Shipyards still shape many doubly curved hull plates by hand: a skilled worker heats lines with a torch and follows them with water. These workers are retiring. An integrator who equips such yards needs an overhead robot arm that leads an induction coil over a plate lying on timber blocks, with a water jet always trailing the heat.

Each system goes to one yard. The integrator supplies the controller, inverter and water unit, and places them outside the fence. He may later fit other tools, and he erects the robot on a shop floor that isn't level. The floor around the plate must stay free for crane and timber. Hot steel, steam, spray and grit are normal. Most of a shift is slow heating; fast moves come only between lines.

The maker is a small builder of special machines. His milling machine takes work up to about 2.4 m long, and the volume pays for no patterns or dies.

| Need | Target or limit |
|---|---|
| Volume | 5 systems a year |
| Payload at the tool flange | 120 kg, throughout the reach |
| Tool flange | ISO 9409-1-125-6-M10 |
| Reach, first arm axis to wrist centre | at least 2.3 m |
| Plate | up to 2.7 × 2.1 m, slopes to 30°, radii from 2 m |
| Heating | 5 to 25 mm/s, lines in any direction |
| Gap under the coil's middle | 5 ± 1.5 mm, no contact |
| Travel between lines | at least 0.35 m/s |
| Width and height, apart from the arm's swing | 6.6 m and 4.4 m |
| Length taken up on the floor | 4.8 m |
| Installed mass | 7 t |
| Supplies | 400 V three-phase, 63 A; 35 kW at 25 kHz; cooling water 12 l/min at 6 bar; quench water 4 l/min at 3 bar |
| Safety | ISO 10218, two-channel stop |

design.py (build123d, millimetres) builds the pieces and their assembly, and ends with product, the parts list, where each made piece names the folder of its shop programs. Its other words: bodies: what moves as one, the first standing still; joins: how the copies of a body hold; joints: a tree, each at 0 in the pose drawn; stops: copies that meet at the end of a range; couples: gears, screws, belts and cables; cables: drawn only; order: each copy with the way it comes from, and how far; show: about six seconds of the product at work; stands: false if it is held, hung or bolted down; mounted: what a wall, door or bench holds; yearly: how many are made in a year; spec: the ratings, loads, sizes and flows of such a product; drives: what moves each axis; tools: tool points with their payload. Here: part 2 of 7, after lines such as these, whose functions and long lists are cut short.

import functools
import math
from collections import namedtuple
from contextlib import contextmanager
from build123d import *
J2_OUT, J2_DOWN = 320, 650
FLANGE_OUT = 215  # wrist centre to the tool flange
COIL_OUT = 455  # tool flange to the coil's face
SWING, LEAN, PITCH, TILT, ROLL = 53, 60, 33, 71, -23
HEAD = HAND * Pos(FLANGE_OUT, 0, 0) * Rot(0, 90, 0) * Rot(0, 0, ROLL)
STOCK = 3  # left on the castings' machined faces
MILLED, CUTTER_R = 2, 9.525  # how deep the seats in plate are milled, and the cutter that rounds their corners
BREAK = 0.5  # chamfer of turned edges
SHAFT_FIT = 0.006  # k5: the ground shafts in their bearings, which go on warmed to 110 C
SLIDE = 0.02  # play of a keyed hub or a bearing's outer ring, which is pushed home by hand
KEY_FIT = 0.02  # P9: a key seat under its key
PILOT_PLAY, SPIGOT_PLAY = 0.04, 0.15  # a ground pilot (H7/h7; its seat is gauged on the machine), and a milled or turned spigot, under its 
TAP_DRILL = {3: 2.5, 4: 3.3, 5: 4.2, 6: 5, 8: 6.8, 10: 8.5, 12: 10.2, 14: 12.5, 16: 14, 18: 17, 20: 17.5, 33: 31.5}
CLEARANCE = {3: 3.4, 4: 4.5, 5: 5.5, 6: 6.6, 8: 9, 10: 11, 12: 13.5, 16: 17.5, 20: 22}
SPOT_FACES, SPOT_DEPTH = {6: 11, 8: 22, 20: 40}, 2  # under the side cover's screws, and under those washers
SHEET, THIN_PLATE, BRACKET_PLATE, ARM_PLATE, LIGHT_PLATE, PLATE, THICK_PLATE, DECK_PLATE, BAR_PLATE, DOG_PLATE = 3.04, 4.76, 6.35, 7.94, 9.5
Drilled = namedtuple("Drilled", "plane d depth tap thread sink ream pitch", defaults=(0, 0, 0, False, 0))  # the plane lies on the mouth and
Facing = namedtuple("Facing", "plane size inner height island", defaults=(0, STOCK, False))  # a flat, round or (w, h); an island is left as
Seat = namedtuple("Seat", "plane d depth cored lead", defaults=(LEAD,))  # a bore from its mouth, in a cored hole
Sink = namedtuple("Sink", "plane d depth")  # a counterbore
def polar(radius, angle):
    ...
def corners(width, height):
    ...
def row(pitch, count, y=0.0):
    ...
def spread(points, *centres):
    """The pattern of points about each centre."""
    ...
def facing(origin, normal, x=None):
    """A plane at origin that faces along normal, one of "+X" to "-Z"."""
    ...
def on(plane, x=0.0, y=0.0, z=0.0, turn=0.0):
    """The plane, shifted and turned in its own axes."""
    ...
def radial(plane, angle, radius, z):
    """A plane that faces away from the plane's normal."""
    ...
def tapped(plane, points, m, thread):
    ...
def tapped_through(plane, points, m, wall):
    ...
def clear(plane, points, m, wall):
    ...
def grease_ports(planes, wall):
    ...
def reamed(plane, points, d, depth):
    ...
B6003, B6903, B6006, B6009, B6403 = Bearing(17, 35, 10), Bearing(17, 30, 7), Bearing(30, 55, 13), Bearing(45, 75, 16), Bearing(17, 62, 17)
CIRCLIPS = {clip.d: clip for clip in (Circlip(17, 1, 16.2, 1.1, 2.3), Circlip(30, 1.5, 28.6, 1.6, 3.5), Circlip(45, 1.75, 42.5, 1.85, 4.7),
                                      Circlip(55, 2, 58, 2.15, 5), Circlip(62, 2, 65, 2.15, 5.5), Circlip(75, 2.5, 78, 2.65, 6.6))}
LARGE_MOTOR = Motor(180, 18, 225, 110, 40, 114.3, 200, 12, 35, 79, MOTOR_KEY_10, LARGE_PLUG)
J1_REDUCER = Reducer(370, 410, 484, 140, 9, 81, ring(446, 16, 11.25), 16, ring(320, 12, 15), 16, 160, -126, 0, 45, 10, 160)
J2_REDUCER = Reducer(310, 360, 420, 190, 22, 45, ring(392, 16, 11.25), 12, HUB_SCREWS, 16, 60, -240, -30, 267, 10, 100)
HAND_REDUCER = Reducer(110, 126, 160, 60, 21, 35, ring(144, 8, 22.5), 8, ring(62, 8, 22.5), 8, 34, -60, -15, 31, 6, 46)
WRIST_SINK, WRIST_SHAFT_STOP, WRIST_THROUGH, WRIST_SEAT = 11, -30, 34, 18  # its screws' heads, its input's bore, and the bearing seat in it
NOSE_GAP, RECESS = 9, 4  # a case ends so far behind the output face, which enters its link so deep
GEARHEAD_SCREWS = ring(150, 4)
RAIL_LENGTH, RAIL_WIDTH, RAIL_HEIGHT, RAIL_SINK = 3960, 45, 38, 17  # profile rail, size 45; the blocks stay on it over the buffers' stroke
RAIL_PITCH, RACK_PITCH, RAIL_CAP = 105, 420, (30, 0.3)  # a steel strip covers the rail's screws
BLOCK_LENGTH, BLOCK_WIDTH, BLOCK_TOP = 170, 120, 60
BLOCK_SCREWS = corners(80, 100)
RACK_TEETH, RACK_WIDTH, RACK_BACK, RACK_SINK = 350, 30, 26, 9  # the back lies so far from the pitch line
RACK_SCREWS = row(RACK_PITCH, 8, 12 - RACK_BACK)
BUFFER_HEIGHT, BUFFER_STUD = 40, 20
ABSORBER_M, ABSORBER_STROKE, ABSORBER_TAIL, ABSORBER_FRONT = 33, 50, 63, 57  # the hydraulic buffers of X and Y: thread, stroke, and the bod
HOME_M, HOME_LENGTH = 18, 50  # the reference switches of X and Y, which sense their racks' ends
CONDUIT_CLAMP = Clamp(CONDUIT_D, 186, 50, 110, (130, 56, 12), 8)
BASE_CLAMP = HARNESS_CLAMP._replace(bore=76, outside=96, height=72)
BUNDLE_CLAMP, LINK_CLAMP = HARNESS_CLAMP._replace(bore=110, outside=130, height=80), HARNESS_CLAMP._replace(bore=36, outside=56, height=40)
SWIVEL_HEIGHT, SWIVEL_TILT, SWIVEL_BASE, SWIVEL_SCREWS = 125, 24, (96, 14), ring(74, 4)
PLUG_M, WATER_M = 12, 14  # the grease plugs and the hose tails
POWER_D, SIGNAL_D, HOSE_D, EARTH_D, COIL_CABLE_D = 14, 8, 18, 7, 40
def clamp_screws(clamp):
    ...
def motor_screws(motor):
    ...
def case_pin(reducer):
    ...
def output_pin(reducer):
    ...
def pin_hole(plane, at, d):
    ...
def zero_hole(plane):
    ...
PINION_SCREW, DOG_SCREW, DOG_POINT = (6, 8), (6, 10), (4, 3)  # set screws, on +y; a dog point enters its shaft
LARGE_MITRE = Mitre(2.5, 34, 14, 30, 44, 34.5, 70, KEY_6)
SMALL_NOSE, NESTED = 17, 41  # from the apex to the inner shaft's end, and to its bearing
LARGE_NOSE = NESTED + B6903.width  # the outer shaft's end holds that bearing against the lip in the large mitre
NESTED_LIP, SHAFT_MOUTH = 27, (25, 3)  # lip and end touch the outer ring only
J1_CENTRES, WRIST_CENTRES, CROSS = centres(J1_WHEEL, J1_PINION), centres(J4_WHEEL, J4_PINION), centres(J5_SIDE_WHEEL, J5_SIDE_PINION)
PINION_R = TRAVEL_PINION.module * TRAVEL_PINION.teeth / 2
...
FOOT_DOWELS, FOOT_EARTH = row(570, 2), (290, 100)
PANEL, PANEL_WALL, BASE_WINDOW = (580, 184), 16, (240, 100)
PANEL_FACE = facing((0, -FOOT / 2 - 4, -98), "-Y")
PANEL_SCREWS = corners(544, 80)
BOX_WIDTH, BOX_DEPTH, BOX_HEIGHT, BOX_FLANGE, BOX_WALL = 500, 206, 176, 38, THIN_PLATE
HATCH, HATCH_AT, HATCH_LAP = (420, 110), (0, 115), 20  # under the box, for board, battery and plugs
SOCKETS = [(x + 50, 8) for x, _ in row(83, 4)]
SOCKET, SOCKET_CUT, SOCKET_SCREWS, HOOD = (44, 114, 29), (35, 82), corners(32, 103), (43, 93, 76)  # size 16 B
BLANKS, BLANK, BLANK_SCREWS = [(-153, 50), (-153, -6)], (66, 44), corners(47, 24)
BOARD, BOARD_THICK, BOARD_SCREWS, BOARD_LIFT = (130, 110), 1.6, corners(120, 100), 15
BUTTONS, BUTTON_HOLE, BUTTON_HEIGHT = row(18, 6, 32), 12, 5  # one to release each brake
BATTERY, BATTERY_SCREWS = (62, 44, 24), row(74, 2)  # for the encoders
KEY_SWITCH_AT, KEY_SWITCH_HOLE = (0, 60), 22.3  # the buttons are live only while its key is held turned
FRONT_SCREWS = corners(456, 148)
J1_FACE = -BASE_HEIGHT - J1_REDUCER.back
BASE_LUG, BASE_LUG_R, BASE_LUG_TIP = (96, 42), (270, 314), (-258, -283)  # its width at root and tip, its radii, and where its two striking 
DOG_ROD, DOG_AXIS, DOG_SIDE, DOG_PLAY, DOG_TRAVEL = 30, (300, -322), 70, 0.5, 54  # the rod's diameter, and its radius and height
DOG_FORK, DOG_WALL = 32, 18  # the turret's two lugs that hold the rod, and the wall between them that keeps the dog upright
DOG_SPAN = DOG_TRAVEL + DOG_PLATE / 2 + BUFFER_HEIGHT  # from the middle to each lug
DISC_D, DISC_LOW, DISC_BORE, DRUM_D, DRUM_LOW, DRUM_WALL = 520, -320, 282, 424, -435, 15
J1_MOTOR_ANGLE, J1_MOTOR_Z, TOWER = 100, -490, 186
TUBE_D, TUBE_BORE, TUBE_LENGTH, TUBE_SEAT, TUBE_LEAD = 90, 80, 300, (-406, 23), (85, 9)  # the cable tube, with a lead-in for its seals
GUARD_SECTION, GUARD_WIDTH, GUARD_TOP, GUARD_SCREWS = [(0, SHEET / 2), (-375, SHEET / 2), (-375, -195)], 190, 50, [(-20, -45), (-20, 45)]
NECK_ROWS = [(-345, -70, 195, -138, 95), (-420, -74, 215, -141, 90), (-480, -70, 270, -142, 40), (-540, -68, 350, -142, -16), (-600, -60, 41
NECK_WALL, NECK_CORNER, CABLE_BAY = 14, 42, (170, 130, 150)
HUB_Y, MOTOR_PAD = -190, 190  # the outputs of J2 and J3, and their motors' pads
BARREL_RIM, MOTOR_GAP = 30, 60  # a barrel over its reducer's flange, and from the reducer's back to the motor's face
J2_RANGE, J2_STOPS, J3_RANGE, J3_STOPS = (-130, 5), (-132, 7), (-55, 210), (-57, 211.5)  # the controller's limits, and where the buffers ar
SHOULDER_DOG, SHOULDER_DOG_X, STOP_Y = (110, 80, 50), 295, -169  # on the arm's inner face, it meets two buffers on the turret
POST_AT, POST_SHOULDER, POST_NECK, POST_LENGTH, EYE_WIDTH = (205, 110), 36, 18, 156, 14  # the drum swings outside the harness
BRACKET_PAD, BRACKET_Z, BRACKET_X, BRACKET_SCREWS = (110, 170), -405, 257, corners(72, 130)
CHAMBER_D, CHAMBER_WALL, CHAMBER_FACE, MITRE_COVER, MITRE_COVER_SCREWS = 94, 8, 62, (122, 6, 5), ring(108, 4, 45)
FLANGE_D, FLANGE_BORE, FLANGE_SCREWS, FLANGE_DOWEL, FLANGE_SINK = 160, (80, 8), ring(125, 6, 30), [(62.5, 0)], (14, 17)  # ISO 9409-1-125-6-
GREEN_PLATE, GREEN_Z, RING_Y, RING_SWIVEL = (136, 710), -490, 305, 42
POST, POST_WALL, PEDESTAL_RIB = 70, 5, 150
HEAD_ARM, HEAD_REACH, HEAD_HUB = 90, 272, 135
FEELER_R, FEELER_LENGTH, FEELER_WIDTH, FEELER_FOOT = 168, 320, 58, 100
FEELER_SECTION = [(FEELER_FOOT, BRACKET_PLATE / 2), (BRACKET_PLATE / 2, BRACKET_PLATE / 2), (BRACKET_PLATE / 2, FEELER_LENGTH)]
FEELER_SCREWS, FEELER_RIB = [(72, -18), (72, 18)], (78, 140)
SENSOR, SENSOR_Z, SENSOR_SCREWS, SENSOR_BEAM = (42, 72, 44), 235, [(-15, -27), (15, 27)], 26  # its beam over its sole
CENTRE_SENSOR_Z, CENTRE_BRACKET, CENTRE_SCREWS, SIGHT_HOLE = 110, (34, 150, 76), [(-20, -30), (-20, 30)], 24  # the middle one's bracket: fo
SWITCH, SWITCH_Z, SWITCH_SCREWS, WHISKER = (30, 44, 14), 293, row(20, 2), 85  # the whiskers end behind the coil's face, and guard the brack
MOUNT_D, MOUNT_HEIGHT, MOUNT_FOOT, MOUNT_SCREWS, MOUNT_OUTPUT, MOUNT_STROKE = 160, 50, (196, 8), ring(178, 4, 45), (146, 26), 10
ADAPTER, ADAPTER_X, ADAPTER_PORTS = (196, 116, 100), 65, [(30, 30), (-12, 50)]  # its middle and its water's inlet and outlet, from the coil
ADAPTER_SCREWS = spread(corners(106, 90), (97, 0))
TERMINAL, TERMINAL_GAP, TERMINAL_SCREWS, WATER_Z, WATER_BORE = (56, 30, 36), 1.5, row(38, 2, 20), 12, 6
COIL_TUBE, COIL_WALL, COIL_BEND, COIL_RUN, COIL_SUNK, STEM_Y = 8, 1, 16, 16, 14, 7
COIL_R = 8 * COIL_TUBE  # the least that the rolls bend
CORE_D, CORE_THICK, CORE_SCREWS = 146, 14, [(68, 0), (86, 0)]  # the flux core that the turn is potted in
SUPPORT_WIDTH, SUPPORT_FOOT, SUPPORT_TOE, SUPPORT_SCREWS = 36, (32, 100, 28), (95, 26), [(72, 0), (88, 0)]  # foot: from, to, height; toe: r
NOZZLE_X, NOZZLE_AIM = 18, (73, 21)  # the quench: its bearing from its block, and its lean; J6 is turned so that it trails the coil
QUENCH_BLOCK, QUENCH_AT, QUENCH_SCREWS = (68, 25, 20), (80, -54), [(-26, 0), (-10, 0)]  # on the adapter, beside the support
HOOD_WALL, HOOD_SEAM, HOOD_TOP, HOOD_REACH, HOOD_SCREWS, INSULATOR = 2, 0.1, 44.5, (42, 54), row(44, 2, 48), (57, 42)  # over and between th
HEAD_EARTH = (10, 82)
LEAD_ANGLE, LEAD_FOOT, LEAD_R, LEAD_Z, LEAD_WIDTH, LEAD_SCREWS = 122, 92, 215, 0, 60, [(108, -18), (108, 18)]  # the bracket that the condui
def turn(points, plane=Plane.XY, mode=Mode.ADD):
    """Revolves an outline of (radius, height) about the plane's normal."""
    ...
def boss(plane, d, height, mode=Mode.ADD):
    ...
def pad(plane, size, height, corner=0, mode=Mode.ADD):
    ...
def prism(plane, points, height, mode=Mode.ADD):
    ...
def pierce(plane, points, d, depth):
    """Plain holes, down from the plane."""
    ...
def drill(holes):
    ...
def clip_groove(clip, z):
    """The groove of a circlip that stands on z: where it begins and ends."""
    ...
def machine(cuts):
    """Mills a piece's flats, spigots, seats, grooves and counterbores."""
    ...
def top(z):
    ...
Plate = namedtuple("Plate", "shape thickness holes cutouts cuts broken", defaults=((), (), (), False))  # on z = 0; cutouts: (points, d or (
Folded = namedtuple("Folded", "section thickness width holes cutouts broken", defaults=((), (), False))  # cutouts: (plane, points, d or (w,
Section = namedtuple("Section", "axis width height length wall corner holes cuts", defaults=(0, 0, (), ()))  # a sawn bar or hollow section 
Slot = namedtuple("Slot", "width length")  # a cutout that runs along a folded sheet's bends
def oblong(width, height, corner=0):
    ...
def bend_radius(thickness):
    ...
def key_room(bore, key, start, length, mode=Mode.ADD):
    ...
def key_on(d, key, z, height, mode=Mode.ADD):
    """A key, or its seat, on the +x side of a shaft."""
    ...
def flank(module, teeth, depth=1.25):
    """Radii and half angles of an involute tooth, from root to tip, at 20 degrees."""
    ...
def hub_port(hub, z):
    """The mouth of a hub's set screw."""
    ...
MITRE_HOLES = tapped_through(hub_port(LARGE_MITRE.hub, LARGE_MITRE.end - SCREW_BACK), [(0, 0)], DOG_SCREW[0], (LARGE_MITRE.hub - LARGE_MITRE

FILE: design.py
def make_mitre(mitre):
    """A ground stock mitre gear, bored and keyed to order; the large one has a lip for the bearing in it, and a set screw's hole."""
    cone, m = mitre.module * mitre.teeth / math.sqrt(2), mitre.module
    toe = 1 - mitre.face / cone
    at = lambda height, scale=1.0: ((cone + height) * scale / math.sqrt(2), (cone - height) * scale / math.sqrt(2))
    spare = flank(m, mitre.teeth * math.sqrt(2))
    step = 360 / (mitre.teeth * math.sqrt(2))
    side = [(polar(r, step / 2 - a)[0] - cone, polar(r, step / 2 - a)[1]) for r, a in spare]
    side.append((2 * side[3][0] - side[2][0], 2 * side[3][1] - side[2][1]))
    back, front, bore, hub = at(-2.2 * m), (at(-1.25 * m - 0.2, toe)[0], mitre.front), (mitre.bore + SLIDE) / 2, mitre.hub / 2
    lip, keyway = ([(bore, NESTED), (NESTED_LIP / 2, NESTED), (NESTED_LIP / 2, mitre.front)], LARGE_NOSE + 1) if mitre is LARGE_MITRE else ([(bore, mitre.front)], 0)
    with BuildPart() as gap:
        for scale in (toe - 0.08, 1.06):
            with BuildSketch(Plane((at(0, scale)[0], 0, at(0, scale)[1]), (1, 0, -1), (1, 0, 1))):
                Polygon(*[(h * scale, w * scale) for h, w in side], *[(h * scale, -w * scale) for h, w in side[::-1]], align=None)
        loft(ruled=True)
    with BuildPart() as gear:
        turn([*lip, front, at(m, toe), at(m), back, (hub, back[1]), (hub, mitre.end), (bore + BREAK, mitre.end), (bore, mitre.end - BREAK)])
        with PolarLocations(0, mitre.teeth, 180 / mitre.teeth):
            add(gap.part, mode=Mode.SUBTRACT)
        key_room(mitre.bore, mitre.key, keyway, mitre.end, Mode.SUBTRACT)
        if mitre is LARGE_MITRE:
            drill(MITRE_HOLES)
    return gear.part


SHAFT_LEAD = 0.3


def shaft_outside(shaft):
    r = (shaft.d + SHAFT_FIT) / 2
    steps = [[(r, low), (CIRCLIPS[shaft.d].groove / 2, low), (CIRCLIPS[shaft.d].groove / 2, high), (r, high)] for low, high in (clip_groove(CIRCLIPS[shaft.d], z) for z in shaft.clips)]
    if shaft.body:
        d, low, high = shaft.body
        steps.append([(r, low), (d / 2, low), (d / 2, high), (r, high)])
    return [(r - SHAFT_LEAD, 0), (r, SHAFT_LEAD), *sum(sorted(steps, key=lambda step: step[0][1]), []), (r, shaft.length - SHAFT_LEAD), (r - SHAFT_LEAD, shaft.length)]


def shaft_holes(shaft):
    return [Drilled(hub_port(shaft.d + SHAFT_FIT, shaft.dimple), DOG_POINT[0] + 0.2, DOG_POINT[1] + 0.2)] if shaft.dimple else []


def make_shaft(shaft):
    with BuildPart() as bar:
        turn([(shaft.bore / 2, 0), *shaft_outside(shaft), (shaft.bore / 2, shaft.length)])
        for z in shaft.seats:
            key_on(shaft.d, shaft.key._replace(w=shaft.key.w - KEY_FIT), z, shaft.key.h, Mode.SUBTRACT)
        if shaft.mouth:
            boss(top(0), *shaft.mouth, Mode.SUBTRACT)
        if shaft.dimple:
            drill(shaft_holes(shaft))
    return bar.part


# ================================================================ Gantry


def rail_holes(y=0.0):
    """In one module: for the rail, and for an end stop at whichever end is the outer one."""
    return row(RAIL_PITCH, MODULE // RAIL_PITCH, y) + row(2 * (STOP_X + STOP_SCREWS[0][0]) - MODULE, 2, y)


def rack_holes(y):
    """In one module, for a rack whose pitch line lies at y and whose teeth point to -y."""
    return row(RACK_PITCH, MODULE // RACK_PITCH, y - RACK_SCREWS[0][1])


def rebate(floor, datum, other):
    """All along a module, between two values of y."""
    return Facing(on(floor, 0, (datum + other) / 2), (MODULE + 3 * CUTTER_R, abs(other - datum)), height=REBATE)


BED_TOP = top(BED_THICK / 2)
BED_FLOOR, STRIP_FLOOR, BED_RACK = BED_TOP.offset(-REBATE), top(STRIP_THICK / 2 - REBATE), X_DRIVE + PINION_R - BED_Y
ANCHOR_HOLES = clear(BED_TOP, ANCHORS, 20, BED_THICK)
TRACK_BED = Section(
    "X", BED_WIDTH, BED_THICK, MODULE,
    holes=[*tapped(BED_FLOOR, rail_holes(-BED_Y), 12, 19), *tapped(BED_FLOOR, rack_holes(BED_RACK), 8, 18), *ANCHOR_HOLES, *tapped_through(BED_TOP, spread(ANCHORS, (60, 0)), 16, BED_THICK)],
    cuts=[rebate(BED_FLOOR, -BED_Y - RAIL_WIDTH / 2, -BED_Y + RAIL_WIDTH / 2 + 10), rebate(BED_FLOOR, BED_RACK + RACK_BACK, -BED_WIDTH / 2 - 3)])
STRIP_PLACES = (("Rail strip", RAIL_RISE), ("Rail strip", -RAIL_RISE), ("Rack strip", DRIVE_RISE + PINION_R))


def strip(points, m, datum):
    """With its rebate, the threads for what lies in it, and the holes that hold it on the beam."""
    wall = STRIP_THICK - REBATE
    holes = tapped_through(STRIP_FLOOR, points, m, wall) + tapped_through(STRIP_FLOOR, STRIP_JACKS, JACK_SCREW[0], wall) + clear(STRIP_FLOOR.offset(-STRIP_SINK[1]), STRIP_SCREWS, 12, wall - STRIP_SINK[1])
    cuts = [rebate(STRIP_FLOOR, datum, -math.copysign(STRIP_WIDTH / 2 + 3, datum)), *[Sink(on(STRIP_FLOOR, *p), *STRIP_SINK) for p in STRIP_SCREWS]]
    return Section("X", STRIP_WIDTH, STRIP_THICK, MODULE, holes=holes, cuts=cuts)


RAIL_STRIP, RACK_STRIP = strip(rail_holes(), 12, -RAIL_WIDTH / 2), strip(rack_holes(0), 8, RACK_BACK)


def make_resin_bed():
    with BuildPart() as bed:
        pad(top(0), (MODULE, STRIP_WIDTH), RESIN)
        pierce(top(RESIN), STRIP_SCREWS, CLEARANCE[12], RESIN)
        pierce(top(RESIN), STRIP_JACKS, JACK_SCREW[0] + 0.2, RESIN)
    return bed.part


def block_seats(centres):
    """Under a sole plate or saddle; the side at -y is each block's datum."""
    return [Facing(facing((x, y + 5, MILLED), "-Z"), (BLOCK_LENGTH + 50, BLOCK_WIDTH + 10), height=MILLED) for x, y in centres]


def gearhead_seat(y):
    return Facing(on(top(THICK_PLATE - MILLED), 0, y), 170, GEARHEAD_HOLE, MILLED)


COVER_SEATS = [Plane(Rot(0, a, 0) * Pos(0, -BEAM_DEPTH / 2, BEAM_HEIGHT / 2)) for a in (0, 180)]
SIGN_SEAT = on(BEAM_FRONT, *SIGN_AT)
BEAM_TUBE = Section("X", BEAM_DEPTH, BEAM_HEIGHT, BEAM_LENGTH, BEAM_WALL, BEAM_CORNER, [
    *[h for seat in COVER_SEATS for h in tapped_through(seat, COVER_SCREWS, 6, BEAM_WALL)],
    *tapped_through(SIGN_SEAT, SIGN_SCREWS, 6, BEAM_WALL),
    *tapped_through(BEAM_FRONT, spread(spread(STRIP_SCREWS, *MODULES), *[(0, y) for _, y in STRIP_PLACES]), 12, BEAM_WALL)])
END_SHAPE, (LUG_WIDTH, LUG_HEIGHT, LUG_HOLE) = oblong(BEAM_DEPTH, BEAM_HEIGHT, BEAM_CORNER), EYE_LUG
END_CLAMP_SEATS = [on(top(LIGHT_PLATE), 0, z, turn=90) for z in END_CLAMPS]
BEAM_END = Plate(
    [END_SHAPE[0], *[(side * LUG_WIDTH / 2, BEAM_HEIGHT / 2 + rise, corner) for side, rise, corner in ((1, 0, 10), (1, LUG_HEIGHT, 50), (-1, LUG_HEIGHT, 50), (-1, 0, 10))], *END_SHAPE[1:]],
    LIGHT_PLATE, [h for seat in END_CLAMP_SEATS for h in tapped_through(seat, clamp_screws(BUNDLE_CLAMP), 6, LIGHT_PLATE)], [([(0, BEAM_HEIGHT / 2 + LUG_HEIGHT - LUG_HOLE)], LUG_HOLE)], broken=True)


def diaphragm():
    """Its corners are coped past those of the beam."""
    x, y = ((side - DIAPHRAGM_PLAY) / 2 - BEAM_WALL for side in (BEAM_DEPTH, BEAM_HEIGHT))
    half = [(x - DIAPHRAGM_COPE, -y), (x, DIAPHRAGM_COPE - y), (x, y - DIAPHRAGM_COPE), (x - DIAPHRAGM_COPE, y)]
    return Plate(half + [(-u, -v) for u, v in half], LIGHT_PLATE, cutouts=[([(0, 0)], DIAPHRAGM_VENT)])


def channel(side, length, cutouts):
    """A length of trough or tray; its y runs along the beam."""
    half = TRAY_WIDTH / 2
    return Folded([(-half, side), (-half, SHEET / 2), (half, SHEET / 2), (half, side)], SHEET, length, cutouts=cutouts, broken=True)


DIAPHRAGM = diaphragm()
SIGN_PLATE = Plate(oblong(*SIGN, 6), SHEET, cutouts=[(SIGN_SCREWS, CLEARANCE[6])])
(GLIDE_TRAY_X, _), (CHAIN_TRAY_X, _) = spread(row(TROUGH_LENGTH, 2), (TROUGH_JOINT, 0))
GLIDE_SEATS = [facing((side * (TRAY_WIDTH - SHEET) / 2, 0, SHEET + CHAIN_END[2] - GLIDE_BAR[1] / 2), way) for side, way in ((-1, "+X"), (1, "-X"))]
FIXED_SEAT = on(top(SHEET), 0, CHAIN_FIXED_X - CHAIN_TRAY_X, turn=90)
TRAY_CLAMP_SEATS = {side: on(top(SHEET), 0, side * (TRAY_CLAMP_X - TRAY_LENGTH), turn=90) for side in (-1, 1)}
CHAIN_TRAY = channel(TROUGH_SIDE, TROUGH_LENGTH, [(FIXED_SEAT, CHAIN_END_SCREWS, CLEARANCE[6])])
GLIDE_TRAY = channel(TROUGH_SIDE, TROUGH_LENGTH, [(top(0), [(0, TROUGH_OPENING_X - GLIDE_TRAY_X)], TROUGH_OPENING),
                                                  *[cutout for seat in GLIDE_SEATS for cutout in ((seat, GLIDE_SCREWS[2:3], CLEARANCE[6]), (seat, GLIDE_SCREWS[:2] + GLIDE_SCREWS[3:], Slot(CLEARANCE[6], GLIDE_SLOT)))]])
CABLE_TRAY = channel(TRAY_SIDE, TRAY_LENGTH, [(seat, clamp_screws(BUNDLE_CLAMP), CLEARANCE[6]) for seat in TRAY_CLAMP_SEATS.values()])
TRAY_ARM_PLATE = Plate([(0, 0), (0, -TRAY_ARM[1]), (TRAY_ARM[0], -TRAY_ARM[2]), (TRAY_ARM[0], 0)], PLATE)

SOLE_HALF = X_BLOCKS + STRIKER
SOLE_PLATE = Plate(
    [(SOLE_HALF, SOLE_OUT, 20), (-SOLE_HALF, SOLE_OUT, 20), (-SOLE_HALF, SOLE_EDGE, 20), (-245, SOLE_EDGE, 60), (-110, SOLE_IN, 60), (110, SOLE_IN, 60), (245, SOLE_EDGE, 60), (SOLE_HALF, SOLE_EDGE, 20)],
    THICK_PLATE,
    [*clear(top(THICK_PLATE), spread(BLOCK_SCREWS, *row(2 * X_BLOCKS, 2)), 12, THICK_PLATE),
     *tapped_through(top(THICK_PLATE - MILLED), spread(GEARHEAD_SCREWS, (0, X_DRIVE)), 8, THICK_PLATE),
     *tapped_through(top(THICK_PLATE), row(2 * X_HOME[0], 2, X_HOME[1]), HOME_M, THICK_PLATE),
     *clear(top(THICK_PLATE), spread(BRUSH_SCREWS, *BRUSHES), 6, THICK_PLATE)],
    [([(0, X_DRIVE)], GEARHEAD_HOLE)],
    [gearhead_seat(X_DRIVE), *block_seats(row(2 * X_BLOCKS, 2))],
    broken=True)
CARRIER_TUBE = Section("X", *CARRIER, CARRIER_LENGTH, LEG_WALL, LEG_CORNER)
CARRIER_END = Plate(oblong(*CARRIER, LEG_CORNER), LIGHT_PLATE, broken=True)
CABINET_SEAT, BUTTON_SEAT, MANIFOLD_SEAT, FESTOON_FACE = (facing((0, COLUMN[1] / 2, z - COLUMN_LENGTH / 2), "+Y", (-1, 0, 0)) for z in (CABINET_Z, BUTTON_Z, MANIFOLD_Z, FESTOON_AT[1]))
FESTOON_SEAT = on(FESTOON_FACE, FESTOON_AT[0], turn=90)
COLUMN_TUBE = Section("Z", *COLUMN, COLUMN_LENGTH, LEG_WALL, LEG_CORNER, [
    *tapped_through(CABINET_SEAT, [*CABINET_SCREWS, COLUMN_EARTH], 6, LEG_WALL), *tapped_through(BUTTON_SEAT, BUTTON_SCREWS, 4, LEG_WALL),
    *tapped_through(MANIFOLD_SEAT, MANIFOLD_SCREWS, 6, LEG_WALL), *tapped_through(FESTOON_SEAT, clamp_screws(BASE_CLAMP), 6, LEG_WALL)])
LEG_GUSSET = Plate([(0, 0), (GUSSET[0], 0), (GUSSET[0], 30), (30, GUSSET[1]), (0, GUSSET[1])], PLATE, broken=True)
CAP_PLATE = Plate(oblong(*CAP, 20), THICK_PLATE, clear(top(THICK_PLATE), CAP_BOLTS, 20, THICK_PLATE), broken=True)

STOP_MIDDLE = (STOP_BLOCK[0] / 2, 0, STOP_BLOCK[2] / 2)
STOP_FACE, STOP_TREAD = facing((STOP_MIDDLE[0] - STOP_WALL, 0, STOP_EYE - STOP_MIDDLE[2]), "-X"), on(top(STOP_FOOT - STOP_MIDDLE[2]), -STOP_MIDDLE[0])
STOP_STEP = (STOP_BLOCK[0] - STOP_WALL + 2 * CUTTER_R, STOP_BLOCK[2] - STOP_FOOT + 2 * CUTTER_R)  # the room over the foot leaves a fillet at the wall's root
STOP_ROOT = facing((STOP_FACE.origin.X, -STOP_BLOCK[1] / 2, STOP_TREAD.origin.Z), "+Y", (-1, 0, 0))
END_STOP = Section(
    "Z", *STOP_BLOCK,
    holes=clear(STOP_TREAD, STOP_SCREWS, 12, STOP_FOOT) + tapped_through(STOP_FACE, [(0, 0)], ABSORBER_M, STOP_WALL),
    cuts=[Facing(on(STOP_ROOT, STOP_STEP[0] / 2, STOP_STEP[1] / 2), STOP_STEP, height=STOP_BLOCK[1])])


# ================================================================ Carriage

SPACER_POINTS = spread(SPACER_SCREWS, *row(2 * SPACER_X, 2))
SADDLE = Plate(
    oblong(2 * (Y_BLOCKS + STRIKER), 2 * RAIL_RISE + BLOCK_WIDTH + 10, 15),
    THICK_PLATE,
    [*clear(top(THICK_PLATE), spread(BLOCK_SCREWS, *corners(2 * Y_BLOCKS, 2 * RAIL_RISE)), 12, THICK_PLATE),
     *tapped_through(top(THICK_PLATE - MILLED), spread(GEARHEAD_SCREWS, (0, DRIVE_RISE)), 8, THICK_PLATE),
     *tapped_through(top(THICK_PLATE - MILLED), SPACER_POINTS, 20, THICK_PLATE),
     *tapped_through(top(THICK_PLATE), [Y_HOME], HOME_M, THICK_PLATE)],
    [([(0, DRIVE_RISE)], GEARHEAD_HOLE)],
    [gearhead_seat(DRIVE_RISE), *[Facing(on(top(THICK_PLATE - MILLED), *p), (SPACER_BAR[0] + 6, SPACER_BAR[1] + 6), height=MILLED) for p in row(2 * SPACER_X, 2)],
     *block_seats(corners(2 * Y_BLOCKS, 2 * RAIL_RISE))],
    broken=True)

SPACER = Plate(oblong(*SPACER_BAR, 8), BAR_PLATE, clear(top(BAR_PLATE), SPACER_SCREWS, 20, BAR_PLATE), cuts=[Facing(facing((0, 0, MILLED), "-Z"), (SPACER_BAR[0] + 20, SPACER_BAR[1] + 20), height=MILLED)])

HALF, INSIDE = CARRIAGE_WIDTH / 2, CARRIAGE_WIDTH / 2 - PLATE
CHAIN_FOOT_SEAT = on(top(THICK_PLATE), *CHAIN_ARM_AT, turn=90)
BACK_PLATE = Plate(
    [(-HALF, BACK_LOW, 20), (HALF, BACK_LOW, 20), (HALF, EAR[1], 20), (EAR[0], EAR[1], 10), (EAR[0], EAR[2] - 35), (EAR[0] - 35, EAR[2]), (HALF, EAR[2], 10), (HALF, BACK_HIGH, 10),
     (BACK_NOTCH / 2, BACK_HIGH, 10), (BACK_NOTCH / 2, NOTCH_Z, 10), (-BACK_NOTCH / 2, NOTCH_Z, 10), (-BACK_NOTCH / 2, BACK_HIGH, 10), (-HALF, BACK_HIGH, 10)],
    THICK_PLATE,
    [*clear(top(THICK_PLATE), spread(SPACER_POINTS, (0, -BEAM_DROP)), 20, THICK_PLATE),
     *tapped(top(THICK_PLATE), spread(LUBRICATOR_SCREWS, LUBRICATOR_AT), 8, 15),
     *tapped(CHAIN_FOOT_SEAT, BRACKET_SCREWS, 10, 15),
     *tapped(facing((0, BACK_HIGH, THICK_PLATE / 2), "+Y"), BACK_EYES, 16, 28)],
    broken=True)
FLOOR_SHAPE = [(-INSIDE, CARRIAGE_FRONT + PLATE), (INSIDE, CARRIAGE_FRONT + PLATE), (INSIDE, BACK_Y), (-INSIDE, BACK_Y)]
DECK_UNDER, DECK_FACE, BASE_CLAMP_SEAT = facing((0, 0, 0), "-Z"), facing((0, 0, MILLED), "-Z"), facing((0, BASE_CLAMP_Y, MILLED), "-Z", (0, 1, 0))
DECK_TOOLING_HOLES = clear(DECK_UNDER, DECK_TOOLING, 8, DECK_PLATE)
DECK = Plate(
    FLOOR_SHAPE,
    DECK_PLATE,
    [*tapped_through(DECK_FACE, FOOT_SCREWS, 20, DECK_PLATE), *reamed(DECK_FACE, FOOT_DOWELS, 16, DECK_PLATE + 3),
     *tapped(BASE_CLAMP_SEAT, clamp_screws(BASE_CLAMP), 6, 15), *tapped(DECK_UNDER, [DECK_EARTH], 6, 15), *DECK_TOOLING_HOLES],
    [([(0, 0)], DECK_HOLE)],
    [Facing(DECK_FACE, (DECK_SEAT, DECK_SEAT), DECK_HOLE, MILLED)])
ROOF = Plate(
    [*FLOOR_SHAPE[:3], (BACK_NOTCH / 2, BACK_Y), (BACK_NOTCH / 2, BACK_Y - ROOF_NOTCH, 10), (-BACK_NOTCH / 2, BACK_Y - ROOF_NOTCH, 10), (-BACK_NOTCH / 2, BACK_Y), FLOOR_SHAPE[3]],
    PLATE,
    tapped_through(top(PLATE), spread(TRANSFORMER_SCREWS, TRANSFORMER_AT), 10, PLATE) + tapped_through(top(PLATE), [ROOF_EYE], 16, PLATE),
    [(ROOF_OPENINGS, ROOF_OPENING)])
CHEEK = Plate([(CARRIAGE_FRONT + PLATE, 0), (CHEEK_KNEE, 0, 80), (BACK_Y - 30, CHEEK_FOOT), (BACK_Y, CHEEK_FOOT), (BACK_Y, CARRIAGE_TOP), (CARRIAGE_FRONT + PLATE, CARRIAGE_TOP)], PLATE, broken=True)
TOP_CLAMP_SEAT = on(top(PLATE), *TOP_CLAMP_AT, turn=TOP_CLAMP_LEAN - 90)
FRONT_PLATE = Plate(
    [(-HALF, 0), (HALF, 0), (HALF + 15, 60, 20), (CLAMP_LUG[0] + 60, CLAMP_LUG[1], 20), (CLAMP_LUG[0], CLAMP_LUG[1] - 20, 15), (CLAMP_LUG[0], CARRIAGE_TOP, 10), (-HALF, CARRIAGE_TOP)],
    PLATE,
    tapped_through(TOP_CLAMP_SEAT, clamp_screws(CONDUIT_CLAMP), CONDUIT_CLAMP.m, PLATE),
    broken=True)
CHAIN_PAD_Z, CHAIN_ARM_FRONT = TROUGH_Z + SHEET + 2 * CHAIN_END[2] + CHAIN_LIFT, BACK_Y - PLATE - POST
CHAIN_POST = Section("Z", POST, POST, CHAIN_PAD_Z + PLATE - CHAIN_POST_FOOT, POST_WALL, 2 * POST_WALL)
CHAIN_ARM_LENGTH = round(CHAIN_Y + CHAIN_END_SCREWS[0][1] - CHAIN_ARM_FRONT, -1)
CHAIN_ARM_Y = CHAIN_ARM_FRONT + CHAIN_ARM_LENGTH / 2
CHAIN_CLAMP_SEAT = facing((CHAIN_CLAMP_Y - CHAIN_ARM_Y, POST / 2, 0), "+Y")
CHAIN_ARM = Section("X", POST, POST, CHAIN_ARM_LENGTH, POST_WALL, 2 * POST_WALL, tapped_through(CHAIN_CLAMP_SEAT, clamp_screws(BUNDLE_CLAMP), 6, POST_WALL))
CHAIN_PLATE = Plate(oblong(*CHAIN_PAD, 8), PLATE, tapped_through(top(PLATE), CHAIN_END_SCREWS, 6, PLATE))


# ================================================================ Sheet and plate on the arm

BOX_SIDE, BOX_BACK = (BOX_WIDTH - BOX_WALL) / 2, BOX_WALL / 2
BOX_FRONT, BOARD_WALL, BATTERY_WALL = top(BOX_DEPTH), facing((-BOX_WIDTH / 2, 0, BOX_DEPTH / 2), "-X", (0, 0, 1)), facing((BOX_WIDTH / 2, 0, BOX_DEPTH / 2), "+X")
EARTH_AT = (-60, -60)
CONNECTOR_BOX = Folded(
    [(-BOX_WIDTH / 2 - BOX_FLANGE, BOX_BACK), (-BOX_SIDE, BOX_BACK), (-BOX_SIDE, BOX_DEPTH - BOX_BACK), (BOX_SIDE, BOX_DEPTH - BOX_BACK), (BOX_SIDE, BOX_BACK), (BOX_WIDTH / 2 + BOX_FLANGE, BOX_BACK)],
    BOX_WALL, BOX_HEIGHT,
    [*tapped_through(BOX_FRONT, spread(SOCKET_SCREWS, *SOCKETS) + spread(BLANK_SCREWS, *BLANKS), 4, BOX_WALL), *tapped_through(BOX_FRONT, FRONT_SCREWS, 6, BOX_WALL), *tapped_through(BATTERY_WALL, BATTERY_SCREWS, 4, BOX_WALL),
     *clear(BATTERY_WALL, [EARTH_AT], 6, BOX_WALL), *clear(BOARD_WALL, BOARD_SCREWS, 3, BOX_WALL)],
    [(top(0), PANEL_SCREWS, CLEARANCE[8]), (BOX_FRONT, SOCKETS, SOCKET_CUT), (BOX_FRONT, BLANKS, 28), (BOARD_WALL, BUTTONS, BUTTON_HOLE), (BATTERY_WALL, [KEY_SWITCH_AT], KEY_SWITCH_HOLE)],
    broken=True)
LID_HALF, LID_DEPTH = BOX_WIDTH / 2 - BOX_WALL, BOX_DEPTH - BOX_WALL
BOX_LID = Plate([(-LID_HALF, 0), (LID_HALF, 0), (LID_HALF, LID_DEPTH, bend_radius(BOX_WALL)), (-LID_HALF, LID_DEPTH, bend_radius(BOX_WALL))], BOX_WALL)
HATCH_SEAT, HATCH_SCREWS = on(top(BOX_WALL), *HATCH_AT), [p for side in (-1, 1) for p in row(HATCH[0] / 3, 4, side * (HATCH[1] + HATCH_LAP) / 2)]
BOX_FLOOR = BOX_LID._replace(holes=tapped_through(HATCH_SEAT, HATCH_SCREWS, 4, BOX_WALL), cutouts=[([HATCH_AT], HATCH)])
HATCH_COVER = Plate(oblong(*[side + 2 * HATCH_LAP for side in HATCH], 6), SHEET, cutouts=[(HATCH_SCREWS, CLEARANCE[4])], broken=True)
BLANKING_PLATE = Plate(oblong(*BLANK, 4), SHEET, cutouts=[(BLANK_SCREWS, CLEARANCE[4])])
BRAKE_BOARD = Plate(oblong(*BOARD), BOARD_THICK, cutouts=[(BOARD_SCREWS, 3.2)])
MOTOR_GUARD = Folded(GUARD_SECTION, SHEET, GUARD_WIDTH, cutouts=[(top(0), GUARD_SCREWS, CLEARANCE[8])], broken=True)

POST_HEIGHT = BRACKET_Z - PLATE - GREEN_Z
PEDESTAL_FOOT = Plate(oblong(*BRACKET_PAD, 8), PLATE, clear(top(PLATE), BRACKET_SCREWS, 10, PLATE))
PEDESTAL_POST = Section("Z", POST, POST, POST_HEIGHT, POST_WALL, 2 * POST_WALL)
PEDESTAL_WEB = Plate([(0, 0), (PEDESTAL_RIB, 0), (PEDESTAL_RIB, 5), (0, POST_HEIGHT - 20)], LIGHT_PLATE)
RING_PLATE = Plate(oblong(*GREEN_PLATE), LIGHT_PLATE, clear(top(LIGHT_PLATE), spread(SWIVEL_SCREWS, (0, RING_Y), (0, -RING_Y)), 8, LIGHT_PLATE), [(BRACKET_SCREWS, 20)], broken=True)

FEELERS = [on(top(PLATE), *polar(FEELER_R, a), turn=a) for a in range(0, 360, 90)]
CROSS_ARM = [(HEAD_REACH, -HEAD_ARM / 2, 10), (HEAD_REACH, HEAD_ARM / 2, 10), (HEAD_HUB, HEAD_ARM / 2, 30), (HEAD_ARM / 2, HEAD_HUB, 30)]
PLATE_ON_FLANGE = [*[Drilled(on(top(PLATE), *p), CLEARANCE[10], PLATE + 1, sink=22.4) for p in FLANGE_SCREWS], *reamed(top(PLATE), FLANGE_DOWEL, 10, PLATE + 3)]
HEAD_PLATE = Plate(
    [(x * c - y * s, x * s + y * c, r) for c, s in ((1, 0), (0, 1), (-1, 0), (0, -1)) for x, y, r in CROSS_ARM],
    PLATE,
    [*PLATE_ON_FLANGE,
     *tapped_through(top(PLATE), MOUNT_SCREWS, 8, PLATE),
     *[h for seat in FEELERS for h in tapped_through(seat, FEELER_SCREWS, 8, PLATE)]],
    [([(0, 0)], FLANGE_BORE[0] - 2 * STOCK)],
    [Seat(facing((0, 0, 0), "-Z"), FLANGE_BORE[0], PLATE + 0.5, FLANGE_BORE[0] - 2 * STOCK)],
    broken=True)
TOOL_Z = 2 * PLATE + MOUNT_HEIGHT  # the tool plate's face
LEAD_SEAT = facing((LEAD_R, 0, LEAD_Z - TOOL_Z), "+X", (0, 0, 1))
LEAD_BRACKET = Folded(
    [(LEAD_FOOT, ARM_PLATE / 2), (LEAD_R - ARM_PLATE / 2, ARM_PLATE / 2), (LEAD_R - ARM_PLATE / 2, LEAD_Z - TOOL_Z - CONDUIT_CLAMP.foot[0] / 2)], ARM_PLATE, LEAD_WIDTH,
    tapped_through(LEAD_SEAT, clamp_screws(CONDUIT_CLAMP), CONDUIT_CLAMP.m, ARM_PLATE), [(top(0), LEAD_SCREWS, CLEARANCE[8])])
CENTRE_SEAT = facing((0, 0, CENTRE_SENSOR_Z), "-X", (0, -1, 0))
SENSOR_BRACKET = Folded(
    [(-CENTRE_BRACKET[0], THIN_PLATE / 2), (THIN_PLATE / 2, THIN_PLATE / 2), (THIN_PLATE / 2, CENTRE_BRACKET[1])], THIN_PLATE, CENTRE_BRACKET[2],
    tapped_through(CENTRE_SEAT, SENSOR_SCREWS, 5, THIN_PLATE), [(top(0), CENTRE_SCREWS, CLEARANCE[6])])
SENSOR_SEAT, SWITCH_SEAT = facing((BRACKET_PLATE, 0, SENSOR_Z), "+X"), facing((0, 0, SWITCH_Z), "-X", (0, -1, 0))
FEELER_BRACKET = Folded(
    FEELER_SECTION, BRACKET_PLATE, FEELER_WIDTH,
    tapped_through(SENSOR_SEAT, SENSOR_SCREWS, 5, BRACKET_PLATE) + tapped_through(SWITCH_SEAT, SWITCH_SCREWS, 4, BRACKET_PLATE),
    [(top(0), FEELER_SCREWS, CLEARANCE[8])],
    broken=True)
FEELER_WEB = Plate([(10, 0), (FEELER_RIB[0], 0), (FEELER_RIB[0], 8), (8, FEELER_RIB[1]), (0, FEELER_RIB[1]), (0, 10)], THIN_PLATE)


# ================================================================ Turned and milled pieces

FLANGE_THICK = FLANGE_OUT - J6_FACE + RECESS
FLANGE_OUTSIDE = [(FLANGE_D / 2 - BREAK, -FLANGE_THICK), (FLANGE_D / 2, BREAK - FLANGE_THICK), (FLANGE_D / 2, -BREAK), (FLANGE_D / 2 - BREAK, 0)]
FLANGE_FRONT = [(FLANGE_BORE[0] / 2 + BREAK, 0), (FLANGE_BORE[0] / 2, -BREAK), (FLANGE_BORE[0] / 2, -FLANGE_BORE[1]), (12.5, -FLANGE_BORE[1])]
FLANGE_REAR = [(12.5, RECESS - FLANGE_THICK), (HAND_REDUCER.output / 2, RECESS - FLANGE_THICK), (HAND_REDUCER.output / 2, BREAK - FLANGE_THICK), (HAND_REDUCER.output / 2 + BREAK, -FLANGE_THICK)]
FLANGE_BACK = facing((0, 0, RECESS - FLANGE_THICK), "-Z")
FLANGE_HOLES = [
    *clear(top(-FLANGE_SINK[1]), HAND_REDUCER.output_holes, 8, FLANGE_THICK - RECESS - FLANGE_SINK[1]), *tapped_through(top(0), FLANGE_SCREWS, 10, FLANGE_THICK), *reamed(top(0), FLANGE_DOWEL, 10, 14),
    *pin_hole(FLANGE_BACK, output_pin(HAND_REDUCER), HAND_REDUCER.pin), *zero_hole(radial(top(0), 180, FLANGE_D / 2, -FLANGE_THICK / 2))]


def make_tool_flange():
    with BuildPart() as flange:
        turn(FLANGE_OUTSIDE + FLANGE_FRONT + FLANGE_REAR)
        pierce(top(0), HAND_REDUCER.output_holes, *FLANGE_SINK)
        drill(FLANGE_HOLES)
    return flange.part


def spigot_outline(rim, thick, spigot, length):
    """A rim under z = 0 and a spigot on it."""
    return [(rim / 2 - BREAK, -thick), (rim / 2, BREAK - thick), (rim / 2, 0), (spigot / 2, 0), (spigot / 2, length - BREAK), (spigot / 2 - BREAK, length)]


COVER_OUTSIDE = spigot_outline(MITRE_COVER[0], MITRE_COVER[1], CHAMBER_D - SPIGOT_PLAY, MITRE_COVER[2])
COVER_BACK = facing((0, 0, -MITRE_COVER[1]), "-Z")
COVER_HOLES = clear(COVER_BACK, MITRE_COVER_SCREWS, 5, MITRE_COVER[1]) + grease_ports([COVER_BACK], sum(MITRE_COVER[1:]))
POST_OUTSIDE = spigot_outline(POST_SHOULDER, POST_LENGTH - EYE_WIDTH - 1, POST_NECK, EYE_WIDTH + 1)
SPACER_RING = (B6006.outside - 0.2, 26, WRIST_SEAT)  # in the J5 reducer's output, it holds the axle's bearing in the tilt housing
CENTRING_RING = (FLANGE_BORE[0] - PILOT_PLAY, 70, 20)  # between the tool flange and the head plate
CABLE_TUBE = [(TUBE_D / 2, 0), (TUBE_D / 2, TUBE_LENGTH - TUBE_LEAD[1]), (TUBE_LEAD[0] / 2, TUBE_LENGTH)]


def make_turned(outside, bore=0.0, holes=()):
    with BuildPart() as part:
        turn([(bore / 2, outside[0][1]), *outside, (bore / 2, outside[-1][1])])
        if holes:
            drill(holes)
    return part.part


def make_sleeve(outside, bore, length):
    return make_turned([(outside / 2, 0), (outside / 2, length)], bore)


# A terminal's inner edge lies along x; the water comes in at its side and leaves by the stem.
TERMINAL_TOP, TERMINAL_SIDE = top(TERMINAL[2]), facing((0, TERMINAL_GAP / 2 + TERMINAL[1], WATER_Z), "+Y")
TERMINAL_HOLES = [
    *clear(TERMINAL_TOP, TERMINAL_SCREWS, 6, TERMINAL[2]),
    Drilled(on(TERMINAL_TOP, 0, STEM_Y), WATER_BORE, TERMINAL[2] - WATER_Z + 2),
    *reamed(TERMINAL_TOP, [(0, STEM_Y)], COIL_TUBE + 0.1, COIL_SUNK + 1),
    Drilled(TERMINAL_SIDE, TAP_DRILL[WATER_M], TERMINAL[1] - STEM_Y + 1, WATER_M, 12)]


def make_terminal():
    with BuildPart() as block:
        pad(on(top(0), 0, (TERMINAL_GAP + TERMINAL[1]) / 2), TERMINAL[:2], TERMINAL[2])
        drill(TERMINAL_HOLES)
    return block.part


INSULATING_STRIP = Plate(oblong(*INSULATOR, 4), TERMINAL_GAP)


def make_terminal_hood():
    """It slides over a terminal and its screws, from +y; the two hoods shut the insulating strip in."""
    half, (back, foot), edge = TERMINAL[0] / 2 + 1 + HOOD_WALL, HOOD_REACH, facing((0, HOOD_SEAM, 0), "+Y", (-1, 0, 0))
    with BuildPart() as hood:
        prism(edge, [(half, 0), (half, HOOD_TOP, 6), (-half, HOOD_TOP, 6), (-half, 0)], back - HOOD_SEAM)
        pad(on(top(0), 0, (back + foot - HOOD_WALL) / 2), (2 * half, foot - back + HOOD_WALL), HOOD_WALL)
        half, roof = half - HOOD_WALL, HOOD_TOP - HOOD_WALL
        prism(edge, [(half, 0), (half, roof, 4), (-half, roof, 4), (-half, 0)], back - HOOD_WALL - HOOD_SEAM, Mode.SUBTRACT)
        pad(top(roof), (COIL_TUBE + 1, 2 * STEM_Y + COIL_TUBE + 1), HOOD_WALL, COIL_TUBE / 2, Mode.SUBTRACT)
        boss(TERMINAL_SIDE, HOSE_D + 1, back, Mode.SUBTRACT)
        pierce(top(HOOD_WALL), HOOD_SCREWS, CLEARANCE[4], HOOD_WALL)
    return hood.part


STEM_START = TOOL_Z + ADAPTER[2] + TERMINAL[2] - COIL_SUNK
COIL_Z = COIL_OUT - COIL_TUBE / 2
COIL_SPAN = math.hypot(COIL_R + COIL_BEND, COIL_RUN)  # from the centre of a neck bend to the loop's
COIL_NECK = math.degrees(math.acos((STEM_Y + COIL_BEND) / COIL_SPAN) - math.asin(COIL_RUN / COIL_SPAN))  # how far the tube turns out into the loop
COIL_X = COIL_BEND + COIL_RUN + math.sqrt(COIL_SPAN**2 - (STEM_Y + COIL_BEND) ** 2)
STEM = HEAD * Pos(-COIL_X)  # the turn lies about the flange's axis
TOOL_PLATE = Plate(
    [(80, -80, 50), (80, 68, 30), (-42, 132, 15), (-108, 92, 15), (-80, -80, 20)],
    PLATE,
    [*PLATE_ON_FLANGE, *tapped_through(top(PLATE), [*spread(ADAPTER_SCREWS, (-COIL_X, 0)), HEAD_EARTH], 6, PLATE), *tapped_through(on(top(PLATE), turn=LEAD_ANGLE), LEAD_SCREWS, 8, PLATE)])


def make_coil():
    """One turn with its two stems, which stand either side of z."""
    with BuildPart() as coil:
        with BuildLine() as path:
            ends = []
            for side in (1, -1):
                y = side * STEM_Y
                stem = Line((0, y, STEM_START), (0, y, COIL_Z - COIL_BEND))
                heel = TangentArc(stem @ 1, (COIL_BEND, y, COIL_Z), tangent=(0, 0, 1))
                run = Line(heel @ 1, (COIL_BEND + COIL_RUN, y, COIL_Z))
                along, out = polar(1, COIL_NECK)
                neck = TangentArc(run @ 1, run @ 1 + Vector(out, side * (1 - along)) * COIL_BEND, tangent=(1, 0, 0))
                ends.append(Line(neck @ 1, neck @ 1 + Vector(along, side * out) * COIL_RUN) @ 1)
            ThreePointArc(ends[0], (COIL_X + COIL_R, 0, COIL_Z), ends[1])
        with BuildSketch(on(top(STEM_START), 0, STEM_Y)):
            Circle(COIL_TUBE / 2)
            Circle(COIL_TUBE / 2 - COIL_WALL, mode=Mode.SUBTRACT)
        sweep(path=path.wire())
    return coil.part


# The support carries the coil, so that no knock bends its soft stems.
FOOT_Z, TOE_Z, STEM_BACK = TOOL_Z + ADAPTER[2], COIL_OUT - CORE_THICK, COIL_TUBE / 2 + 0.2
FOOT_FACE, TOE_FACE, SUPPORT_SIDE = top(FOOT_Z + SUPPORT_FOOT[2]), facing((0, 0, TOE_Z - SUPPORT_TOE[1]), "-Z"), facing((0, THICK_PLATE / 2, 0), "-Y")
SUPPORT_HOLES = [
    *clear(FOOT_FACE, SUPPORT_SCREWS, 6, SUPPORT_FOOT[2]),
    *clear(facing((0, 0, TOE_Z), "+Z"), CORE_SCREWS, 5, SUPPORT_TOE[1])]

QUENCH_TOP = top(QUENCH_BLOCK[2] / 2)
QUENCH = Section("X", *QUENCH_BLOCK[1:], QUENCH_BLOCK[0], holes=clear(QUENCH_TOP, QUENCH_SCREWS, 6, QUENCH_BLOCK[2]) + tapped_through(QUENCH_TOP, [(NOZZLE_X, 0)], WATER_M, QUENCH_BLOCK[2]))


def support_outline():
    (heel, tip, height), (reach, toe), front, over = SUPPORT_FOOT, SUPPORT_TOE, STEM_BACK + SUPPORT_WIDTH, FOOT_Z + TERMINAL[2] + 9
    return [(heel, FOOT_Z), (tip, FOOT_Z), (tip, FOOT_Z + height), (60, FOOT_Z + height, 6), (front, FOOT_Z + 130, 100), (front, TOE_Z - toe, 8), (reach, TOE_Z - toe),
            (reach, TOE_Z), (STEM_BACK, TOE_Z, COIL_BEND), (STEM_BACK, over), (heel, over, 7)]


def make_coil_support():
    with BuildPart() as support:
        prism(SUPPORT_SIDE, support_outline(), THICK_PLATE)
        drill(SUPPORT_HOLES)
    return support.part


# ================================================================ Castings: each has a rough shape, milled flats and seats, and drilled holes

# For five a year, moulds and cores are printed in sand, so the walls need no draft. Inside corners get R3 or more; only the large fillets are drawn
# Each grease room has two ports, an inlet and an outlet
Casting = namedtuple("Casting", "rough cuts holes")
RELIEF = (26, 4)  # under a blind seat, for the shaft's end and its circlip
PORT_BOSS = 26


def make_casting(casting):
    with BuildPart() as part:
        add(casting.rough())
        machine(casting.cuts)
        drill(casting.holes)
    return part.part


def cored(d):
    return d - 2 * STOCK


def floating_seat(plane):
    """For a 6003 that may slide."""
    return [Seat(plane, B6003.outside + SLIDE, B6003.width + FLOAT, 0), Seat(plane.offset(-B6003.width - FLOAT), *RELIEF, 0)]


def motor_pad(plane, motor, wall):
    """The flat and the pilot that a motor sits on."""
    return [Facing(plane, (motor.square + 18, motor.square + 18)), Seat(plane, motor.pilot, wall, cored(motor.pilot))]


# ---------------------------------------------------------------- Base

BASE_SEAT, FOOT_UNDER = facing((0, 0, -BASE_HEIGHT), "-Z"), facing((0, 0, -FOOT_THICK), "-Z")
FOOT_SPOTS = [Facing(on(FOOT_UNDER, *p, -SPOT_DEPTH), SPOT_FACES[20], height=SPOT_DEPTH) for p in FOOT_SCREWS]


def rough_base():
    with BuildPart() as base:
        pad(top(-FOOT_THICK), (FOOT, FOOT), FOOT_THICK + STOCK, FOOT_CORNER)
        boss(top(-BASE_HEIGHT - STOCK), BASE_D, BASE_HEIGHT)
        fillet(base.edges().filter_by(GeomType.CIRCLE).filter_by(lambda e: abs(e.radius - BASE_D / 2) < 0.01).sort_by(Axis.Z)[-1], 10)
        for angle in range(45, 360, 90):
            rib = [(BASE_D / 2 - 5, 5 - FOOT_THICK), (FOOT * 0.6, 5 - FOOT_THICK), (BASE_D / 2 + 8, 15 - BASE_HEIGHT), (BASE_D / 2 - 5, 15 - BASE_HEIGHT)]
            prism(Plane(Rot(0, 0, angle) * Plane.XZ.offset(-10).location), rib, 20)
        pad(PANEL_FACE.offset(-PANEL_WALL), PANEL, PANEL_WALL, 12)
        pad(on(PANEL_FACE, 0, -10, -100), (BASE_WINDOW[0] + 2 * BASE_WALL, BASE_WINDOW[1] + 2 * BASE_WALL), 90, 20)
        (root, tip), (inner, outer) = BASE_LUG, BASE_LUG_R
        side = [(root / 2, 1 - BASE_HEIGHT), (tip / 2, BASE_LUG_TIP[0]), (tip / 2, BASE_LUG_TIP[1], 3)]
        prism(facing((0, -inner, 0), "-Y"), side + [(-x, *rest) for x, *rest in side[::-1]], outer - inner)
        pad(facing((0, -outer, 21 - BASE_HEIGHT), "+Y"), (root + 44, 40), outer - BASE_D / 2 + BASE_WALL - 4, 10)
        turn([(0, BASE_RING - BASE_HEIGHT), (BASE_D / 2 - BASE_WALL, BASE_RING - BASE_HEIGHT, 8), (BASE_D / 2 - BASE_WALL, BASE_RING), (0, BASE_RING)], mode=Mode.SUBTRACT)
        boss(top(-BASE_HEIGHT - STOCK), cored(J1_REDUCER.body), BASE_HEIGHT, Mode.SUBTRACT)
        pad(on(PANEL_FACE, 0, -2, -120), BASE_WINDOW, 120, 20, Mode.SUBTRACT)
    return base.part


BASE_CASTING = Casting(
    rough_base,
    [Facing(top(0), (FOOT + 20, FOOT + 20), BASE_D - 2 * BASE_WALL), Facing(BASE_SEAT, BASE_D + 6, cored(J1_REDUCER.body)), Seat(BASE_SEAT, J1_REDUCER.body, BASE_RING + 1, cored(J1_REDUCER.body)), *FOOT_SPOTS],
    [*clear(top(0), FOOT_SCREWS, 20, FOOT_THICK), *reamed(top(0), FOOT_DOWELS, 16, 24), *tapped_through(BASE_SEAT, J1_REDUCER.case_holes, 16, BASE_RING), *tapped_through(PANEL_FACE, PANEL_SCREWS, 8, PANEL_WALL),
     *tapped(FOOT_UNDER, [FOOT_EARTH], 6, 15),
     *pin_hole(BASE_SEAT, case_pin(J1_REDUCER), J1_REDUCER.pin), *zero_hole(radial(top(0), 0, BASE_D / 2, 20 - BASE_HEIGHT))])

def stop_dog():
    """About its rod, with x away from J1; its finger stands up into the way of the base's lug."""
    half, tip = DOG_SIDE / 2, BASE_LUG_TIP[0] - 2 - DOG_AXIS[1]
    inner, outer = (r - DOG_AXIS[0] for r in BASE_LUG_R)
    return Plate([(-half, -half, 4), (half, -half, 20), (half, half - 10, 20), (outer, tip, 6), (inner, tip, 6), (-half, half, 4)], DOG_PLATE, [Drilled(top(DOG_PLATE), DOG_ROD + DOG_PLAY, DOG_PLATE + 1)])


STOP_DOG, ROD_END, ROD_HELD = stop_dog(), 6, 2 * (DOG_SPAN + DOG_FORK + FLOAT)
STOP_ROD = Shaft(DOG_ROD, 0, ROD_HELD + 2 * ROD_END, None, (), (ROD_END - CIRCLIPS[DOG_ROD].thick, ROD_END + ROD_HELD))


# ---------------------------------------------------------------- The barrel of J2 and J3, from its reducer's seat

Barrel = namedtuple("Barrel", "seat reducer ports zero")  # the angles of its grease plugs and of its zero hole
BARREL_SEAT_DEPTH, BARREL_WALL = 25, 16


def barrel_size(barrel):
    """Its diameter, and its length from the seat to the motor's face."""
    return barrel.reducer.flange + BARREL_RIM, barrel.reducer.length - barrel.reducer.back + MOTOR_GAP


def barrel_back(barrel):
    seat = barrel.seat
    return Plane(seat.origin - seat.z_dir * barrel_size(barrel)[1], seat.x_dir, -seat.z_dir)


def barrel_ports(barrel):
    return [radial(barrel.seat, angle, barrel_size(barrel)[0] / 2 + 3, -55) for angle in barrel.ports]


def barrel_body(barrel):
    d, length = barrel_size(barrel)
    turn([(0, STOCK), (d / 2, STOCK), (d / 2, 57 - length, 22), (110, 18 - length), (0, 18 - length)], barrel.seat)
    pad(barrel_back(barrel).offset(-35), (MOTOR_PAD, MOTOR_PAD), 35 + STOCK, 14)
    for port in barrel_ports(barrel):
        boss(port.offset(-12), 32, 12)


def barrel_room(barrel):
    d, length = barrel_size(barrel)
    body, inside, pilot = barrel.reducer.body / 2, d / 2 - BARREL_WALL, cored(LARGE_MOTOR.pilot) / 2
    turn([(0, STOCK), (body - STOCK, STOCK), (body - STOCK, 1 - BARREL_SEAT_DEPTH), (body + STOCK, 1 - BARREL_SEAT_DEPTH), (body + STOCK, -38), (inside, -44, 6), (inside, 63 - length, 10), (72, 29 - length),
          (60, 11 - length), (pilot, 11 - length), (pilot, -length - STOCK), (0, -length - STOCK)], barrel.seat, Mode.SUBTRACT)


def barrel_cuts(barrel):
    seat, body = barrel.seat, barrel.reducer.body
    return [Facing(seat, barrel_size(barrel)[0] + 6, cored(body)), Seat(seat, body, BARREL_SEAT_DEPTH, cored(body)), *motor_pad(barrel_back(barrel), LARGE_MOTOR, 12)]


def barrel_holes(barrel):
    seat, reducer = barrel.seat, barrel.reducer
    return [*tapped(seat, reducer.case_holes, 12, 30), *tapped(barrel_back(barrel), motor_screws(LARGE_MOTOR), 12, 21), *grease_ports(barrel_ports(barrel), BARREL_WALL + 4),
            *pin_hole(seat, case_pin(reducer), reducer.pin), *zero_hole(radial(seat, barrel.zero, barrel_size(barrel)[0] / 2, -15))]


# ---------------------------------------------------------------- Turret

TURRET_TOP = top(J1_FACE + RECESS)
J2_SEAT = facing((J2_OUT, HUB_Y + J2_REDUCER.back, -J2_DOWN), "-Y")
J2_BARREL = Barrel(J2_SEAT, J2_REDUCER, (-90, 67.5), 60)
J1_PAD = Plane(Rot(0, 0, J1_MOTOR_ANGLE) * facing((J1_CENTRES, 0, J1_MOTOR_Z), "-Z").location)
GUARD_SEAT = Plane(Rot(0, 0, J1_MOTOR_ANGLE) * facing((J1_CENTRES + TOWER / 2, 0, J1_MOTOR_Z + GUARD_TOP), "+X", (0, 0, 1)).location)
TURRET_PORTS = [radial(top(0), angle, DRUM_D / 2 + out, -395) for angle, out in ((245, 4), (320, 10))]
FORK_FACES = [facing((DOG_AXIS[0], side * (DOG_SPAN + DOG_FORK), DOG_AXIS[1]), way) for side, way in ((1, "+Y"), (-1, "-Y"))]
STOP_FRAMES = [Pos(J2_OUT, 0, -J2_DOWN) * Rot(0, 90 + LEAN + at, 0) for at in J2_STOPS]  # the upper arm's axes at its two stops
STOP_OUT = SHOULDER_DOG[1] / 2 + BUFFER_HEIGHT
STOP_SEATS = [Plane(frame * facing((SHOULDER_DOG_X, STOP_Y, z), way).location) for frame, z, way in zip(STOP_FRAMES, (STOP_OUT, -STOP_OUT), ("-Z", "+Z"))]


def neck(wall=0.0):
    """The flowing neck between the drum and the shoulder, or the room in it."""
    with BuildPart() as body:
        for z, x0, x1, y0, y1 in NECK_ROWS:
            with BuildSketch(on(top(z), (x0 + x1) / 2, (y0 + y1) / 2)):
                RectangleRounded(x1 - x0 - 3 * wall, y1 - y0 - 2 * wall, NECK_CORNER - wall)
        loft()
    return body.part
